**Background**
Builders of vacuum furnaces, coating plants and laboratory rigs need to shut off or throttle their roughing lines and forelines by hand. We need a manual butterfly valve for KF40 pipework that clamps into a line like any other fitting.

**Goals**
- Seal from atmosphere to 1e-7 mbar, with 1 bar across it either way; helium leak below 1e-8 mbar l/s.
- Conductance when open: at least 20 l/s in molecular flow.
- Work with 50 N or less at the handle, and survive a 150 N push against either end of travel.
- Stay at any setting, in any mounting attitude, and show at a glance whether it is open.
- Let the user renew the seals with hand tools.
- Reach the user with its sealing faces unmarked.

**Constraints**
- Ends to ISO 2861 KF40: flange Ø55, rim 3 mm, back at 15°, neck at most Ø44.5, recess Ø41.2 x 2.5. Face to face 60 mm, to suit existing lines.
- The user's clamps need 11 mm behind each flange face and stand up to 45 mm from the pipe axis.
- At any setting, nothing reaches more than 90 mm above the pipe axis or 90 mm sideways from the handle's turning axis.
- Mass at most 1.3 kg, since the pipe carries it.
- Air, nitrogen and argon, -10 to 80 °C.
- 2,000 a year, at a works cost of at most €120.
- We are a vacuum-fittings maker with welding, sheet metal, CNC milling and turning, polishing, cleaning and leak testing. Suppliers offer castings, forgings, mouldings, bellows, seals, heat treatment and standard hardware.

---

### What the line and the hand ask for

Two loads matter. One bar on a sealing circle of about Ø36 gives 0.1 × π/4 × 35.9² = 101 N on the disc, either way. A 150 N push on a handle about 70 mm long is far harder on the parts: some 10 N m against a stop.

The 60 mm length, less 11 mm at each end for the clamps, leaves 38 mm for the working middle. I make the drum 37 mm long.

### Keeping the stem out of the seal

The simplest disc has its ring in the plane of the stem, but then the stem cuts through the ring. I put the ring's plane 6.5 mm beside the stem axis. The sealing line then lies 2.8 mm along the bore from the edge of the Ø8 stem hole, and the ring stays unbroken. The stem still crosses the bore axis, so pressure on the two halves of the shut disc balances and adds little torque.

An offset ring can't turn in a plain bore. Its outer edge moves on a sphere of 19.9 mm radius, while a Ø36 bore has its wall at 18 mm. So one end of the body is bored Ø40, which the ring clears by 0.14 mm, and the other Ø34. A cone of 20.7° a side joins them and is the seat. It reaches 0.7 mm into the ring's sphere, so the ring rides up it and is squeezed as the valve shuts. A 3 mm round at the small end leads the ring in.

Neither bore is under Ø34 and the open disc lies edge-on, for the sake of conductance.

### Holding the ring while it wipes

The ring is a stock 30 x 3 FKM O-ring, stretched 4%, which thins its cord to 2.94 mm. A plain groove could let it roll out as it wipes the seat. A dovetail holds it, but in a one-piece disc that means undercutting behind a lip, then forcing the cord through a narrow mouth at every seal change.

I split the groove between a disc and a retaining plate. Plain tools reach every face, and the ring is laid in before the plate closes on it. The rounded lips stand about 2.5 mm apart, less than the cord.

The groove's floor is parallel to the seat, 2.25 mm away, so the squeeze is 1 − 2.25/2.94 = 23% wherever the ring settles. The rims of disc and plate lie on a sphere 0.25 mm inside the seat, so metal stays off it through the whole turn. Two holes in the plate vent the groove.

Two vented M3 x 10 screws pass through stem and plate into blind threads in the disc. At 101 N each carries about 50 N, or 11 MPa around its vent, besides preload. Their 3.4 mm holes let the disc centre itself in the seat.

### Sealing and carrying the stem

A bellows feedthrough would seal the stem without sliding rings, but it is a costly bought assembly and the €120 limit speaks against it. Two greased 5.5 x 1.5 FKM rings in series do the job, in Ø5.7 grooves inside a Ø8 hole: 1.15 mm of room for 1.5 mm of cord, about 23% squeeze.

The stem runs in the body itself, Ø8 at the gland and Ø6 in a blind hole opposite, with 0.04 mm of play. One bar puts about 50 N on the pivot over 6 × 6.2 mm, or 1.3 MPa. I count on greased steel for that, so I save the bushes. A hole up the pivot vents the blind end.

A hand push at the shut stop loads the stem sideways. The bending at the gland's mouth is √((150 × 38)² + (966 × 5)²) = 7,470 N mm. The Ø5.7 groove has a section modulus of 18.2 mm³, so it may see 410 MPa. I estimate 460 MPa at the worst place among grooves and flats. Annealed 304 yields near 200 MPa and would bend. The stem is 17-4PH, bought aged to H1025, with a yield of 1,000 MPa.

### One screw for both stops

The stops should act on the hub, so that a heavy hand doesn't twist the stem. An M5 cap screw stands in the body 10.5 mm from the stem axis, and its head runs in a 90° notch under the hub. The push gives 150 × 67.6 / 10.5 = 966 N on the head, or 68 MPa of shear on the thread's 14.2 mm². Acting 2.6 mm up, it also bends the thread, by some 330 MPa unless preload keeps the head seated. The screw's class and torque must be set for that.

The same head overlaps the stem's collar by 1.15 mm and keeps the stem in, with 0.1 mm of end play. A stop pin would need a separate retainer.

### Lever length and lean

I estimate 1.8 N m to shut against 1 bar, and 2.5 N m with the thickest ring, a hot valve and a tight seat. A 50 mm lever at the lean chosen below would then need 52 N. A 90 mm one would put its ball 99 mm out. At 70 mm from stem axis to ball centre the worst case is 37 N and the reach is 80 mm.

The rod leans outward by 15°. A level rod at the same height would pass 44.6 mm from the pipe axis and hit a 45 mm clamp. Leaning, it clears by 4 mm. It lies across the pipe when shut and along it when open.

The rod is Ø10 304. Where it leaves the hub it sees 150 × 54.5 / 97 = 84 MPa. Its spigot sits in a reamed hole, which keeps bending off the M6 thread behind. At the ball end the Ø4.7 relief sees 150 × 11 / 10.2 = 162 MPa if the shoulder carries nothing.

### Making 2,000 a year

- **Body:** 304, turned from Ø70 bar in two chuckings, then milled, drilled and reamed. A casting would save chips, but needs tooling and the same finish machining, and pores could leak. A welded body adds joints to test. The seat and both bores are cut from one end, and both stem holes in one set-up, so they line up.
- **Drum diameter:** Ø68 leaves 6 mm of steel behind the pivot hole. An Ø80 drum would add about 0.34 kg and break the mass limit.
- **Disc and plate:** 304, turned, with straight lands for the chuck jaws.
- **Stem:** turned from pre-aged bar, so no heat treatment follows to distort it; then milled for its flats.
- **Hub:** 304, turned and milled, with a broached D hole.
- **Rod:** turned, with reliefs before its shoulders.
- **Bought:** rings, screws, phenolic ball knob and LDPE flange caps, all catalogue items.

### Putting it together

1. Grease the stem and its rings, slide the rings on from the pivot end, push the stem home and fit the stop screw.
2. Stretch the large ring onto the disc and lay the plate on it.
3. Pass both through the Ø40 bore onto the stem's flat, and start the screws through the Ø34 bore.
4. Turn the stem half a turn, cycle it to centre the disc, and tighten the screws with the valve shut.
5. Fit the hub down to the shoulder of the stem's flat, then set screw, rod and ball, with threadlocker on the air side only.
6. Leak-test and cap both flanges.

### Check against the brief

- **KF40 ends, 60 mm length:** met as drawn; 11.5 mm behind each face for the clamp. The neck is at its Ø44.5 limit, so it needs a minus tolerance.
- **Clamp height:** met, with 4 mm under the rod.
- **Reach:** met; 80 mm above the pipe axis and 80 mm sideways, of 90 allowed.
- **Mass:** met, about 1.11 of 1.3 kg, of which the body is 0.84 kg.
- **Vacuum, leak rate, 1 bar either way:** to be tested.
- **Conductance:** to be tested; estimate 30 l/s.
- **Handle force:** to be tested; estimate 27 to 37 N.
- **150 N at the stops:** to be tested; the stem sees the highest stress, but the rod's relief at the ball has the least margin if its shoulder carries nothing. The stop screw's awaits its class.
- **Holding a setting:** to be tested. The lever's weight gives 21 N mm, and I estimate ring friction at 120 N mm or more. Gas torque on a part-open disc must still be worked out.
- **Open or shut at a glance:** met by the lever's direction.
- **-10 to 80 °C:** to be tested, handle force too, as FKM stiffens in the cold.
- **Air, nitrogen, argon:** met; none attacks the steels, FKM or PFPE grease.
- **Seal renewal:** met with hand tools, but the valve must leave the line and the hub come off.
- **Protected faces:** met by the caps.
- **€120:** not costed; due before release, at 2,000 a year. O-ring stem seals, no bushes, a one-piece body and catalogue hardware serve it.

Some weak spots stay open. The journals depend on their grease and need a cycling test, for a life I must ask of the buyer. There is no detent, so friction alone holds a setting; if gas can turn the disc, the hub needs a brake. Pulling the lever outward lifts the stem 0.1 mm, which leaves about 20% squeeze on one side and 0.15 mm between metal and seat; the leak test must include that pull. The thickest cord, when hot, nearly fills its groove, by estimate 91%; the groove's tolerances must keep it from filling.

design.py (build123d, millimetres) builds the pieces and their assembly, and ends with product, the parts list, where each made piece names the folder of its shop programs. Its other words: bodies: what moves as one, the first standing still; joins: how the copies of a body hold; joints: a tree, each at 0 in the pose drawn; holds_by: the pair that keeps a setting, or hand, or load; flexible: thin and springy; stops: copies that meet at the end of a range; order: each copy with the way it comes from, and how far; show: about six seconds of the product at work; stands: false if it is held, hung or bolted down; mounted: what a wall, door or bench holds; comes_out: pulls right out; part_of: the larger machine; yearly: how many are made in a year; spec: the ratings, loads, sizes and flows of such a product; turn: leaves its place by turning.

FILE: design.py
"""KF40 manual butterfly valve, shut, with its dust caps on. The bore runs along x, the stem along y."""
from math import atan2, cos, hypot, radians, sin, sqrt, tan

from build123d import *


# Flanges: ISO 2861 KF40
FLANGE_D, RIM, TAPER, NECK_D = 55, 3, 15, 44.5
RECESS_D, RECESS_DEPTH = 41.2, 2.5
FLANGE_ROOT = RIM + (FLANGE_D - NECK_D) / 2 * tan(radians(TAPER))

# Body
LENGTH = 60
FACE = LENGTH / 2
DRUM_D, DRUM_L, DRUM_CHAMFER = 68, 37, 0.8
EDGE = 0.2
LARGE_BORE, SMALL_BORE = 40, 34
HUB_SEAT = 32.5  # flat on the drum, from the bore's axis
WELL_D, WELL_DEPTH = 15, 1.5  # takes the stem's collar
WELL_FLOOR = HUB_SEAT - WELL_DEPTH
LEAD_IN_D, LEAD_IN_ANGLE = 9, 60  # eases the stem rings in
REAM_STOCK, REAM_SHORT, DRILL_POINT = 0.2, 0.5, 140
END_CHAMFER = 0.8  # on stem and rod

# Disc and seat: the cone touches a sphere about the valve's centre where the ring lies
DISC_RING_D, DISC_CORD = 30, 3
RING_R, OFFSET = 17.2, 6.5  # middle of the fitted cord from the bore's axis and from the stem's
FITTED_CORD = DISC_CORD * sqrt((DISC_RING_D + DISC_CORD) / 2 / RING_R)  # thinned by 4% of stretch
GROOVE_DEPTH, DISC_GAP = 2, 0.25  # the groove's floor is parallel to the seat: 23% of squeeze anywhere on it
SEAT_ROUND = 3  # leads the ring in from the small bore
SEAT_ANGLE = atan2(OFFSET, RING_R)
FLOOR_SPHERE = hypot(OFFSET, RING_R) - FITTED_CORD / 2
DISC_SPHERE = FLOOR_SPHERE + GROOVE_DEPTH
SEAT_SPHERE = DISC_SPHERE + DISC_GAP
SEAT_FROM, SEAT_TO = ((SEAT_SPHERE - d / 2 * cos(SEAT_ANGLE)) / sin(SEAT_ANGLE) for d in (LARGE_BORE, SMALL_BORE))

# Disc and retaining plate form a dovetail, 2.5 wide at its lips, that holds the ring; places count from the stem's axis
FLAT, JOINT, PLATE_LEDGE, LIP_BACK, LIP_FRONT, DISC_FRONT = 1, 3, 3.8, 7.8, 9, 11
REGISTER_D, REGISTER_CHAMFER = 32.5, 0.3  # centres the disc in the plate
FLANK_D, FLANK_ANGLE = 35.4, 6  # underside of the plate's lip
LIP_ROUND, FLOOR_ROUND = 0.15, 0.2
DISC_LAND_D, PLATE_D, PLATE_BORE = 30, 37, 12  # straight lands for the jaws, and room for the boring bar
GROOVE_VENT_R = 16.5  # two holes let the air out from behind the ring

# Disc screws: ISO 4762 M3 x 10, vented
SCREW_D, SCREW_L, SCREW_CLEAR = 3, 10, 3.4  # the play lets the disc centre itself in the seat
SCREW_HEAD_D, SCREW_KEY, SCREW_VENT = 5.5, 2.5, 0.8
SCREW_YS = (-9, 9)
SCREW_TAP, SCREW_DRILL = 5.5, 6.3  # depths in the disc: tapped 3 pitches past the tip
PITCH = {3: 0.5, 5: 0.8, 6: 1}
TAP_DRILL = {3: 2.5, 5: 4.2, 6: 5}

# Stem; places along it count from the bore's axis. Journals, collar and all rings run in PFPE vacuum grease
STEM_D, PIVOT_D, PLAY = 8, 6, 0.04
STEM_TIP, STEM_SHOULDER, STEM_TOP = -27, -19, 41.5
PIVOT_FLOOR = STEM_TIP - 1  # the tip stands clear of it
COLLAR_D, END_PLAY = 14.8, 0.1  # the collar lies between the well's floor and the stop screw's head
COLLAR_TOP = HUB_SEAT - END_PLAY
FLAT_L, STEP, STEP_L = 38, 3, 26  # flats for the disc and the screw heads; both journals stay round
VENT_D, VENT_Y, VENT_DEPTH = 1.5, -17, 10  # vents the pivot's blind hole to the large bore
CENTRE_D, CENTRE_ANGLE = 2.5, 60  # centre hole at the vent's mouth
SOCKET_FLAT = 3  # flat of the hub's D hole
DRIVE_FLAT = SOCKET_FLAT - PLAY
STEM_RING_D, STEM_CORD = 5.5, 1.5
STEM_GROOVE_D, STEM_GROOVE_W, STEM_GROOVE_YS = 5.7, 2, (22.5, 25.5)

# Hub and stop; heights count from the hub's underside
HUB_D, HUB_H, HUB_CHAMFER, HUB_GAP = 30, 28, 1, 0.15  # the drive flat's shoulder sets the gap
HUB_Y = HUB_SEAT + HUB_GAP
SOCKET_DEPTH = 9.5
PILOT_DEPTH, PILOT_ROUND, BROACH_STOCK = 11.5, 2, 0.1  # milled D that leads the broach and takes its chips
SET_D, SET_L, SET_Z = 5, 10, 5
STOP_D, STOP_L, STOP_HEAD_D, STOP_KEY, STOP_X = 5, 8, 8.5, 4, 10.5  # ISO 4762 M5 x 8
STOP_TAP, STOP_DRILL = 10.5, 12  # depths in the body
NOTCH_ROOT, NOTCH_DEPTH, TRAVEL = 6, 5.5, 90  # the notch's ends meet the stop screw's head
NOTCH_TRACK = NOTCH_ROOT + STOP_HEAD_D / 2

# Lever; places along it count from the stem's axis
RAKE, LEVER_L = 15, 70
LEVER_Z, ROD_SEAT = 17, 3
ROD_D = 10
SPIGOT_D, SPIGOT_L = ROD_D - PLAY, 14  # sits in a reamed hole and keeps bending off the thread
THREAD_D, THREAD_L, THREAD_TAP, THREAD_DRILL = 6, 11, 12.5, 14  # M6 into hub and knob
RELIEF_D, RELIEF_W = 4.7, 2
BALL_D, BALL_BASE = 25, 11  # a catalogue knob
ROD_L = LEVER_L - BALL_BASE - ROD_SEAT

# Dust cap, a stock part for KF40 flanges; heights count from the flange's face
CAP_D, CAP_H, CAP_WALL, CAP_ROUND, CAP_DRAFT = 57, 6.5, 0.8, 1, 1
BEAD_D, BEAD_LAND = 54.4, 0.4  # snaps behind the rim

LEVER = Pos(0, 0, LEVER_Z) * Rot(90 - RAKE, 0, 0)  # in the hub; z runs out along the rod


def blind_hole(d, depth, tap=0, tap_depth=0):
    """A drilled hole with its point, down from z = 0, and its thread."""
    with BuildPart() as hole:
        with BuildSketch(Plane.XZ):
            point = d / 2 / tan(radians(DRILL_POINT / 2))
            Polygon((0, 0), (0, -depth - point), (d / 2, -depth), (d / 2, 0), align=None)
            if tap:
                Rectangle(tap / 2, tap_depth, align=(Align.MIN, Align.MAX))
        revolve(axis=Axis.Z)
    return hole.part


def tapped_hole(d, tap_depth, drill_depth):
    return blind_hole(TAP_DRILL[d], drill_depth, d, tap_depth)


UP = (Align.CENTER, Align.CENTER, Align.MIN)
DOWN = (Align.CENTER, Align.CENTER, Align.MAX)


def make_body():
    stop_hole = tapped_hole(STOP_D, STOP_TAP, STOP_DRILL)
    seat = Plane((0, HUB_SEAT, 0), x_dir=(1, 0, 0), z_dir=(0, 1, 0))
    with BuildPart() as body:
        with BuildSketch() as section:
            Polygon((0, 0), (FACE - RECESS_DEPTH, 0), (FACE - RECESS_DEPTH, RECESS_D / 2), (FACE, RECESS_D / 2),
                    (FACE, FLANGE_D / 2), (FACE - RIM, FLANGE_D / 2), (FACE - FLANGE_ROOT, NECK_D / 2),
                    (DRUM_L / 2, NECK_D / 2), (DRUM_L / 2, DRUM_D / 2), (0, DRUM_D / 2), align=None)
            chamfer(section.vertices().group_by(Axis.Y)[-1].sort_by(Axis.X)[-1], DRUM_CHAMFER)
            chamfer(section.vertices().group_by(Axis.X)[-1], EDGE)
            mirror(about=Plane.YZ)
            Polygon((-FACE, 0), (FACE, 0), (FACE, SMALL_BORE / 2), (SEAT_TO, SMALL_BORE / 2),
                    (SEAT_FROM, LARGE_BORE / 2), (-FACE, LARGE_BORE / 2), align=None, mode=Mode.SUBTRACT)
            fillet(section.vertices().sort_by_distance((SEAT_TO, SMALL_BORE / 2))[0], SEAT_ROUND)
        revolve(axis=Axis.X)
        split(bisect_by=seat, keep=Keep.BOTTOM)
        with Locations(seat):
            Hole(WELL_D / 2, WELL_DEPTH)
            with Locations((0, 0, -WELL_DEPTH)):
                CounterSinkHole(STEM_D / 2, LEAD_IN_D / 2, WELL_FLOOR, LEAD_IN_ANGLE)
            Hole(PIVOT_D / 2, HUB_SEAT - PIVOT_FLOOR - REAM_SHORT)
            Hole((PIVOT_D - REAM_STOCK) / 2, HUB_SEAT - PIVOT_FLOOR)
            with Locations((STOP_X, 0)):
                add(stop_hole, mode=Mode.SUBTRACT)
    return body.part


def groove_floor():
    """Both ends of the cone on which the ring seals, as (x, radius)."""
    r = (REGISTER_D - PLAY) / 2
    x = (FLOOR_SPHERE - r * cos(SEAT_ANGLE)) / sin(SEAT_ANGLE)
    return (x, r), (LIP_BACK, r - (LIP_BACK - x) * tan(SEAT_ANGLE))


def make_disc():
    screw_hole = tapped_hole(SCREW_D, SCREW_TAP, SCREW_DRILL)
    top, foot = groove_floor()
    with BuildPart() as disc:
        with BuildSketch() as section:
            Polygon((JOINT, 0), (DISC_FRONT, 0), (DISC_FRONT, DISC_LAND_D / 2), (LIP_FRONT, DISC_LAND_D / 2),
                    (LIP_FRONT, DISC_SPHERE), (LIP_BACK, DISC_SPHERE), foot, top, (JOINT, top[1]), align=None)
            Circle(DISC_SPHERE, mode=Mode.INTERSECT)
            fillet(section.vertices().sort_by(Axis.Y)[-1], LIP_ROUND)
            fillet(section.vertices().sort_by_distance(foot)[0], FLOOR_ROUND)
            chamfer(section.vertices().group_by(Axis.X)[0].sort_by(Axis.Y)[-1], REGISTER_CHAMFER)
        revolve(axis=Axis.X)
        with Locations(*[Pos(JOINT, y, 0) * Rot(0, -90, 0) for y in SCREW_YS]):
            add(screw_hole, mode=Mode.SUBTRACT)
    return disc.part


def make_plate():
    flank_end = LIP_BACK, FLANK_D / 2 + (LIP_BACK - PLATE_LEDGE) * tan(radians(FLANK_ANGLE))
    with BuildPart() as plate:
        with BuildSketch() as section:
            Polygon((FLAT, PLATE_BORE / 2), (JOINT, PLATE_BORE / 2), (JOINT, REGISTER_D / 2), (PLATE_LEDGE, REGISTER_D / 2),
                    (PLATE_LEDGE, FLANK_D / 2), flank_end, (FLAT, DISC_SPHERE), align=None)
            Circle(DISC_SPHERE, mode=Mode.INTERSECT)
            Rectangle(PLATE_D, PLATE_D, mode=Mode.INTERSECT)
            fillet(section.vertices().sort_by(Axis.X)[-1], LIP_ROUND)
        revolve(axis=Axis.X)
        with Locations(Plane.YZ):
            with Locations(*[(y, 0) for y in SCREW_YS]):
                Hole(SCREW_CLEAR / 2)
            with PolarLocations(GROOVE_VENT_R, 2, 90):
                Hole(VENT_D / 2)
    return plate.part


def make_stem():
    r, pivot_r, c = (STEM_D - PLAY) / 2, (PIVOT_D - PLAY) / 2, END_CHAMFER
    vent = blind_hole(VENT_D, VENT_DEPTH)
    with BuildPart() as stem:
        with BuildSketch():
            Polygon((0, STEM_TIP), (pivot_r - c, STEM_TIP), (pivot_r, STEM_TIP + c), (pivot_r, STEM_SHOULDER),
                    (r, STEM_SHOULDER + r - pivot_r), (r, WELL_FLOOR), (COLLAR_D / 2, WELL_FLOOR), (COLLAR_D / 2, COLLAR_TOP),
                    (r, COLLAR_TOP), (r, STEM_TOP - c), (r - c, STEM_TOP), (0, STEM_TOP), align=None)
            with Locations(*[(STEM_GROOVE_D / 2, y) for y in STEM_GROOVE_YS]):
                Rectangle(STEM_CORD, STEM_GROOVE_W, align=(Align.MIN, Align.CENTER), mode=Mode.SUBTRACT)
        revolve(axis=Axis.Y)
        with BuildSketch():
            with Locations((FLAT, 0)):
                Rectangle(r, FLAT_L, align=(Align.MIN, Align.CENTER))
            with Locations((-STEP, 0)):
                Rectangle(r, STEP_L, align=(Align.MAX, Align.CENTER))
            with Locations((-DRIVE_FLAT, HUB_Y)):
                Rectangle(r, STEM_TOP - HUB_Y, align=(Align.MAX, Align.MIN))
        extrude(amount=r, both=True, mode=Mode.SUBTRACT)
        with Locations(Plane.YZ):
            with Locations(*[(y, 0) for y in SCREW_YS]):
                Hole(SCREW_CLEAR / 2)
            with Locations((VENT_Y, 0)):
                Hole(VENT_D / 2)
        with Locations(Plane.XZ.offset(-STEM_TIP)):
            add(vent, mode=Mode.SUBTRACT)
            CounterSinkHole(VENT_D / 2, CENTRE_D / 2, CENTRE_D, CENTRE_ANGLE)
    return stem.part


def make_hub():
    rod_hole = tapped_hole(THREAD_D, THREAD_TAP, THREAD_DRILL)
    with BuildPart() as hub:
        Cylinder(HUB_D / 2, HUB_H, align=UP)
        chamfer(hub.edges().sort_by(Axis.Z)[-1], HUB_CHAMFER)
        chamfer(hub.edges().sort_by(Axis.Z)[0], EDGE)
        with BuildSketch() as socket:
            Circle(STEM_D / 2)
            split(bisect_by=Plane.YZ.offset(-SOCKET_FLAT))
        extrude(amount=SOCKET_DEPTH, mode=Mode.SUBTRACT)
        with BuildSketch() as pilot:
            offset(socket.sketch, -BROACH_STOCK)
            fillet(pilot.vertices().group_by(Axis.X)[0], PILOT_ROUND)
        extrude(amount=PILOT_DEPTH, mode=Mode.SUBTRACT)
        with BuildSketch():
            with BuildLine():
                track = CenterArc((0, 0), NOTCH_TRACK, -TRAVEL, TRAVEL)
                Polyline(track @ 0, track @ 0 * 2, track @ 1 * 2, track @ 1)
            make_face()
            offset(amount=STOP_HEAD_D / 2)
        extrude(amount=NOTCH_DEPTH, mode=Mode.SUBTRACT)
        with BuildSketch(Plane.YZ.offset(-SOCKET_FLAT)), Locations((0, SET_Z)):
            Circle(SET_D / 2)
        extrude(amount=-HUB_D / 2, mode=Mode.SUBTRACT)
        with Locations(LEVER * Pos(0, 0, ROD_SEAT)):
            add(rod_hole, mode=Mode.SUBTRACT)
            Cylinder((ROD_D - REAM_STOCK) / 2, HUB_D, align=UP, mode=Mode.SUBTRACT)
            with Locations((0, 0, REAM_SHORT)):
                Cylinder(ROD_D / 2, HUB_D, align=UP, mode=Mode.SUBTRACT)
    return hub.part


def make_rod():
    r, relief, c = THREAD_D / 2, RELIEF_D / 2, END_CHAMFER
    stud = [(0, THREAD_L), (relief, THREAD_L), (r, THREAD_L - r + relief), (r, RELIEF_W), (relief, RELIEF_W), (relief, 0)]
    with BuildPart() as rod:
        with BuildSketch(Plane.XZ):
            Polygon(*[(x, -z) for x, z in stud], (SPIGOT_D / 2 - c, 0), (SPIGOT_D / 2, c), (SPIGOT_D / 2, SPIGOT_L),
                    (ROD_D / 2, SPIGOT_L + EDGE), (ROD_D / 2, ROD_L - EDGE), (ROD_D / 2 - EDGE, ROD_L),
                    *[(x, ROD_L + z) for x, z in reversed(stud)], align=None)
        revolve(axis=Axis.Z)
    return rod.part


def make_ball():
    # its moulded-in brass insert is drawn as part of it
    thread = tapped_hole(THREAD_D, THREAD_TAP, THREAD_DRILL)
    with BuildPart() as ball:
        with Locations((0, 0, BALL_BASE)):
            Sphere(BALL_D / 2)
        split(bisect_by=Plane.XY)
        add(thread, rotation=(180, 0, 0), mode=Mode.SUBTRACT)
    return ball.part


def make_cap():
    r, mouth, slope = CAP_D / 2, CAP_H - CAP_WALL, tan(radians(CAP_DRAFT))
    inner = r - CAP_WALL
    bead = RIM + (FLANGE_D - BEAD_D) / 2  # its 45 degree flank lies on the rim's edge
    root = inner - (mouth - RIM) * slope
    with BuildPart() as cap:
        with BuildSketch(Plane.XZ) as section:
            Polygon((0, -CAP_WALL), (r - CAP_H * slope, -CAP_WALL), (r, mouth), (inner, mouth),
                    (BEAD_D / 2, bead + BEAD_LAND), (BEAD_D / 2, bead), (root, bead - root + BEAD_D / 2),
                    (inner - mouth * slope, 0), (0, 0), align=None)
            fillet(section.vertices().group_by(Axis.Y)[0].sort_by(Axis.X)[-1], CAP_ROUND)
            fillet(section.vertices().sort_by_distance((inner, 0))[0], CAP_WALL / 3)
        revolve(axis=Axis.Z)
    return cap.part


def make_o_ring(bore, cord):
    # drawn round, reaching into what squeezes it
    with BuildPart() as ring:
        Torus((bore + cord) / 2, cord / 2)
    return ring.part


def make_cap_screw(d, length, head_d, key, vent_d=0):
    with BuildPart() as screw:
        Cylinder(head_d / 2, d, align=UP)
        Cylinder(d / 2, length, align=DOWN)
        with BuildSketch(Plane.XY.offset(d)):
            RegularPolygon(key / 2, 6, major_radius=False)
        extrude(amount=-d / 2, mode=Mode.SUBTRACT)
        if vent_d:
            Hole(vent_d / 2)
    return screw.part


def make_set_screw(key=2.5):
    with BuildPart() as screw:
        Cylinder(SET_D / 2, SET_L, align=DOWN)
        chamfer(screw.edges().sort_by(Axis.Z)[0], PITCH[SET_D])
        with BuildSketch():
            RegularPolygon(key / 2, 6, major_radius=False)
        extrude(amount=-key, mode=Mode.SUBTRACT)
    return screw.part


AXIS_Z = DRUM_D / 2

if __name__ == "__main__":
    centre = Pos(0, 0, AXIS_Z)
    to_x, from_x, to_y = Rot(0, 90, 0), Rot(0, -90, 0), Rot(-90, 0, 0)
    hub = centre * Pos(0, HUB_Y, 0) * to_y
    cap, stem_ring = make_cap(), make_o_ring(STEM_RING_D, STEM_CORD)
    screw = make_cap_screw(SCREW_D, SCREW_L, SCREW_HEAD_D, SCREW_KEY, SCREW_VENT)
    assembly = Compound(children=[
        centre * make_body(),  # Body-1
        centre * Pos(STOP_X, HUB_SEAT, 0) * to_y * make_cap_screw(STOP_D, STOP_L, STOP_HEAD_D, STOP_KEY),  # Stop screw-1
        centre * make_disc(),  # Disc-1
        centre * make_plate(),  # Retaining plate-1
        centre * Pos(OFFSET, 0, 0) * to_x * make_o_ring(2 * RING_R - FITTED_CORD, FITTED_CORD),  # Disc O-ring-1
        centre * make_stem(),  # Stem-1
        *[centre * Pos(0, y, 0) * to_y * stem_ring for y in STEM_GROOVE_YS],  # Stem O-ring
        *[centre * Pos(-STEP, y, 0) * from_x * screw for y in SCREW_YS],  # Disc screw
        hub * make_hub(),  # Hub-1
        hub * Pos(-DRIVE_FLAT - SET_L, 0, SET_Z) * from_x * make_set_screw(),  # Set screw-1
        hub * LEVER * Pos(0, 0, ROD_SEAT) * make_rod(),  # Lever rod-1
        hub * LEVER * Pos(0, 0, ROD_SEAT + ROD_L) * make_ball(),  # Ball knob-1
        centre * Pos(-FACE, 0, 0) * to_x * cap,  # Dust cap-1
        centre * Pos(FACE, 0, 0) * from_x * cap,  # Dust cap-2
    ])

STAINLESS = "stainless steel 304"
STEM_STEEL = "stainless steel 17-4PH"  # bar bought aged to H1025, yield 1000 MPa
WETTED = ["Body-1", "Disc-1", "Retaining plate-1", "Stem-1", "Disc O-ring-1", "Stem O-ring-1", "Disc screw-1", "Disc screw-2"]
ALONG_LEVER = [0, sin(radians(RAKE)), cos(radians(RAKE))]
CAP_OFF = 40

product = {
    "name": "KF40 manual butterfly valve",
    "yearly": 2000,
    "pieces": {
        "Body": {"folder": "body", "material": STAINLESS, "finish": "polished stainless steel"},
        "Disc": {"folder": "disc", "material": STAINLESS, "finish": "stainless steel"},
        "Retaining plate": {"folder": "plate", "material": STAINLESS, "finish": "stainless steel"},
        "Stem": {"folder": "stem", "material": STEM_STEEL, "finish": "stainless steel"},
        "Hub": {"folder": "hub", "material": STAINLESS, "finish": "stainless steel", "threads": [
            {"male": False, "d": THREAD_D, "pitch": PITCH[THREAD_D], "from": (LEVER * Pos(0, 0, ROD_SEAT)).position,
             "to": (LEVER * Pos(0, 0, ROD_SEAT - THREAD_TAP)).position}]},
        "Lever rod": {"folder": "rod", "material": STAINLESS, "finish": "satin stainless steel", "threads": [
            {"male": True, "d": THREAD_D, "pitch": PITCH[THREAD_D], "from": [0, 0, -RELIEF_W], "to": [0, 0, -THREAD_L]},
            {"male": True, "d": THREAD_D, "pitch": PITCH[THREAD_D], "from": [0, 0, ROD_L + RELIEF_W], "to": [0, 0, ROD_L + THREAD_L]}]},
        "Ball knob": {"bought": f"ball knob {BALL_D} x M{THREAD_D}, phenolic with brass insert", "material": "bakelite",
                      "finish": "glossy black plastic", "grams": 15, "threads": [
            {"male": False, "d": THREAD_D, "pitch": PITCH[THREAD_D], "from": [0, 0, 0], "to": [0, 0, THREAD_TAP]}]},
        "Dust cap": {"bought": "KF40 flange protection cap", "material": "LDPE", "grams": 3, "flexible": True,
                     "finish": "clear"},
        "Disc O-ring": {"bought": f"ORING {DISC_RING_D}x{DISC_CORD}", "material": "rubber FKM"},  # drawn stretched into its groove
        "Stem O-ring": {"bought": f"ORING {STEM_RING_D}x{STEM_CORD}", "material": "rubber FKM"},
        "Disc screw": {"bought": f"ISO4762 M{SCREW_D}x{SCREW_L} vented", "material": STAINLESS, "finish": "stainless steel"},
        "Set screw": {"bought": f"ISO4026 M{SET_D}x{SET_L}", "material": STAINLESS, "finish": "stainless steel"},
        "Stop screw": {"bought": f"ISO4762 M{STOP_D}x{STOP_L}", "material": STAINLESS, "finish": "stainless steel"},
    },
    "bodies": {
        "housing": ["Body-1", "Stop screw-1"],
        "rotor": ["Stem-1", "Stem O-ring-1", "Stem O-ring-2", "Disc-1", "Disc O-ring-1", "Disc screw-1", "Disc screw-2",
                  "Retaining plate-1", "Hub-1", "Set screw-1", "Lever rod-1", "Ball knob-1"],
        "left cap": ["Dust cap-1"],
        "right cap": ["Dust cap-2"],
    },
    # threadlocker, on the air side only
    "joins": [["Stop screw-1", "Body-1", "glue"], ["Set screw-1", "Hub-1", "glue"],
              ["Lever rod-1", "Hub-1", "glue"], ["Ball knob-1", "Lever rod-1", "glue"]],
    "joints": [
        {"name": "lever", "type": "hinge", "on": "housing", "moves": "rotor", "at": [0, 0, AXIS_Z], "axis": [0, 1, 0],
         "range": [0, TRAVEL], "holds_by": ["Stem O-ring-1", "Body-1"]},  # all three rings rub and hold it
        # the caps snap behind the rims and are pulled off before use
        {"name": "left cap", "type": "slide", "on": "housing", "moves": "left cap", "at": [-FACE, 0, AXIS_Z],
         "axis": [-1, 0, 0], "range": [0, CAP_OFF], "comes_out": True, "holds_by": ["Dust cap-1", "Body-1"]},
        {"name": "right cap", "type": "slide", "on": "housing", "moves": "right cap", "at": [FACE, 0, AXIS_Z],
         "axis": [1, 0, 0], "range": [0, CAP_OFF], "comes_out": True, "holds_by": ["Dust cap-2", "Body-1"]},
    ],
    "stops": [{"joint": "lever", "at": at, "between": ["Hub-1", "Stop screw-1"]} for at in (0, TRAVEL)],
    "order": [
        {"put": ["Body-1"]},
        # greased; the rings go on from the pivot, over a fitting sleeve
        {"group": "stem", "steps": [{"put": ["Stem-1"]},
                                    {"put": ["Stem O-ring-2"], "from": [0, -1, 0], "travel": 60},
                                    {"put": ["Stem O-ring-1"], "from": [0, -1, 0], "travel": 60}]},
        {"put": ["@stem"], "from": [0, 1, 0], "travel": 70},
        {"put": ["Stop screw-1"], "from": [0, 1, 0], "travel": 20},
        {"group": "disc", "steps": [{"put": ["Disc-1"]}, {"put": ["Disc O-ring-1"], "from": [-1, 0, 0], "travel": 10},
                                    {"put": ["Retaining plate-1"], "from": [-1, 0, 0], "travel": 10}]},
        # the flat faces the large bore to take the disc, and half a turn of the stem swings the disc into its seat
        {"put": ["@disc"], "from": [-1, 0, 0], "travel": 50, "turn": {"at": [0, 0, AXIS_Z], "axis": [0, 1, 0], "angle": 180}},
        # started before that half turn, and tightened once the disc has centred itself
        {"put": ["Disc screw-1", "Disc screw-2"], "from": [-1, 0, 0], "travel": 45},
        {"put": ["Hub-1"], "from": [0, 1, 0], "travel": 20},
        {"put": ["Set screw-1"], "from": [-1, 0, 0], "travel": 35},
        {"put": ["Lever rod-1"], "from": ALONG_LEVER, "travel": 40},
        {"put": ["Ball knob-1"], "from": ALONG_LEVER, "travel": 20},
        {"put": ["Dust cap-1"], "from": [-1, 0, 0], "travel": 15},
        {"put": ["Dust cap-2"], "from": [1, 0, 0], "travel": 15},
    ],
    "show": [
        {"move": {"left cap": CAP_OFF, "right cap": CAP_OFF}, "seconds": 1},
        {"move": {"lever": TRAVEL}, "seconds": 2},
        {"move": {"lever": TRAVEL / 2}, "seconds": 1},
        {"move": {"lever": 0}, "seconds": 1},
        {"move": {"left cap": 0, "right cap": 0}, "seconds": 1},
    ],
    "stands": False,
    "mounted": ["Body-1"],  # by the line's two KF clamps
    "part_of": "vacuum line",
    "spec": {
        "mates": [["Body-1", "KF40 flange", [side * FACE, 0, AXIS_Z], [side, 0, 0]] for side in (-1, 1)],
        "vacuum": WETTED, "wetted": WETTED, "meets": ["air", "N2", "Ar"],
        "mbar": 1e-7, "bar": 1, "bake_c": 80, "range_c": [-10, 80], "grams": 1110,
        "flows": [{"of": "air", "bar": 1, "in": [RECESS_DEPTH - FACE, 0, AXIS_Z], "out": [FACE - RECESS_DEPTH, 0, AXIS_Z],
                   "open": {"lever": TRAVEL}, "shut": {"lever": 0}}],
        "loads": [{"joint": "lever", "newton_metres": 2.5}, {"joint": "lever", "newtons": 150}, {"in": "Body-1", "bar": 1},
                  {"on": "Disc-1", "newtons": 110, "way": [-1, 0, 0], "at": [DISC_FRONT, 0, AXIS_Z]},
                  {"on": "Disc-1", "newtons": 110, "way": [1, 0, 0], "at": [JOINT, 0, AXIS_Z]}],
    },
}
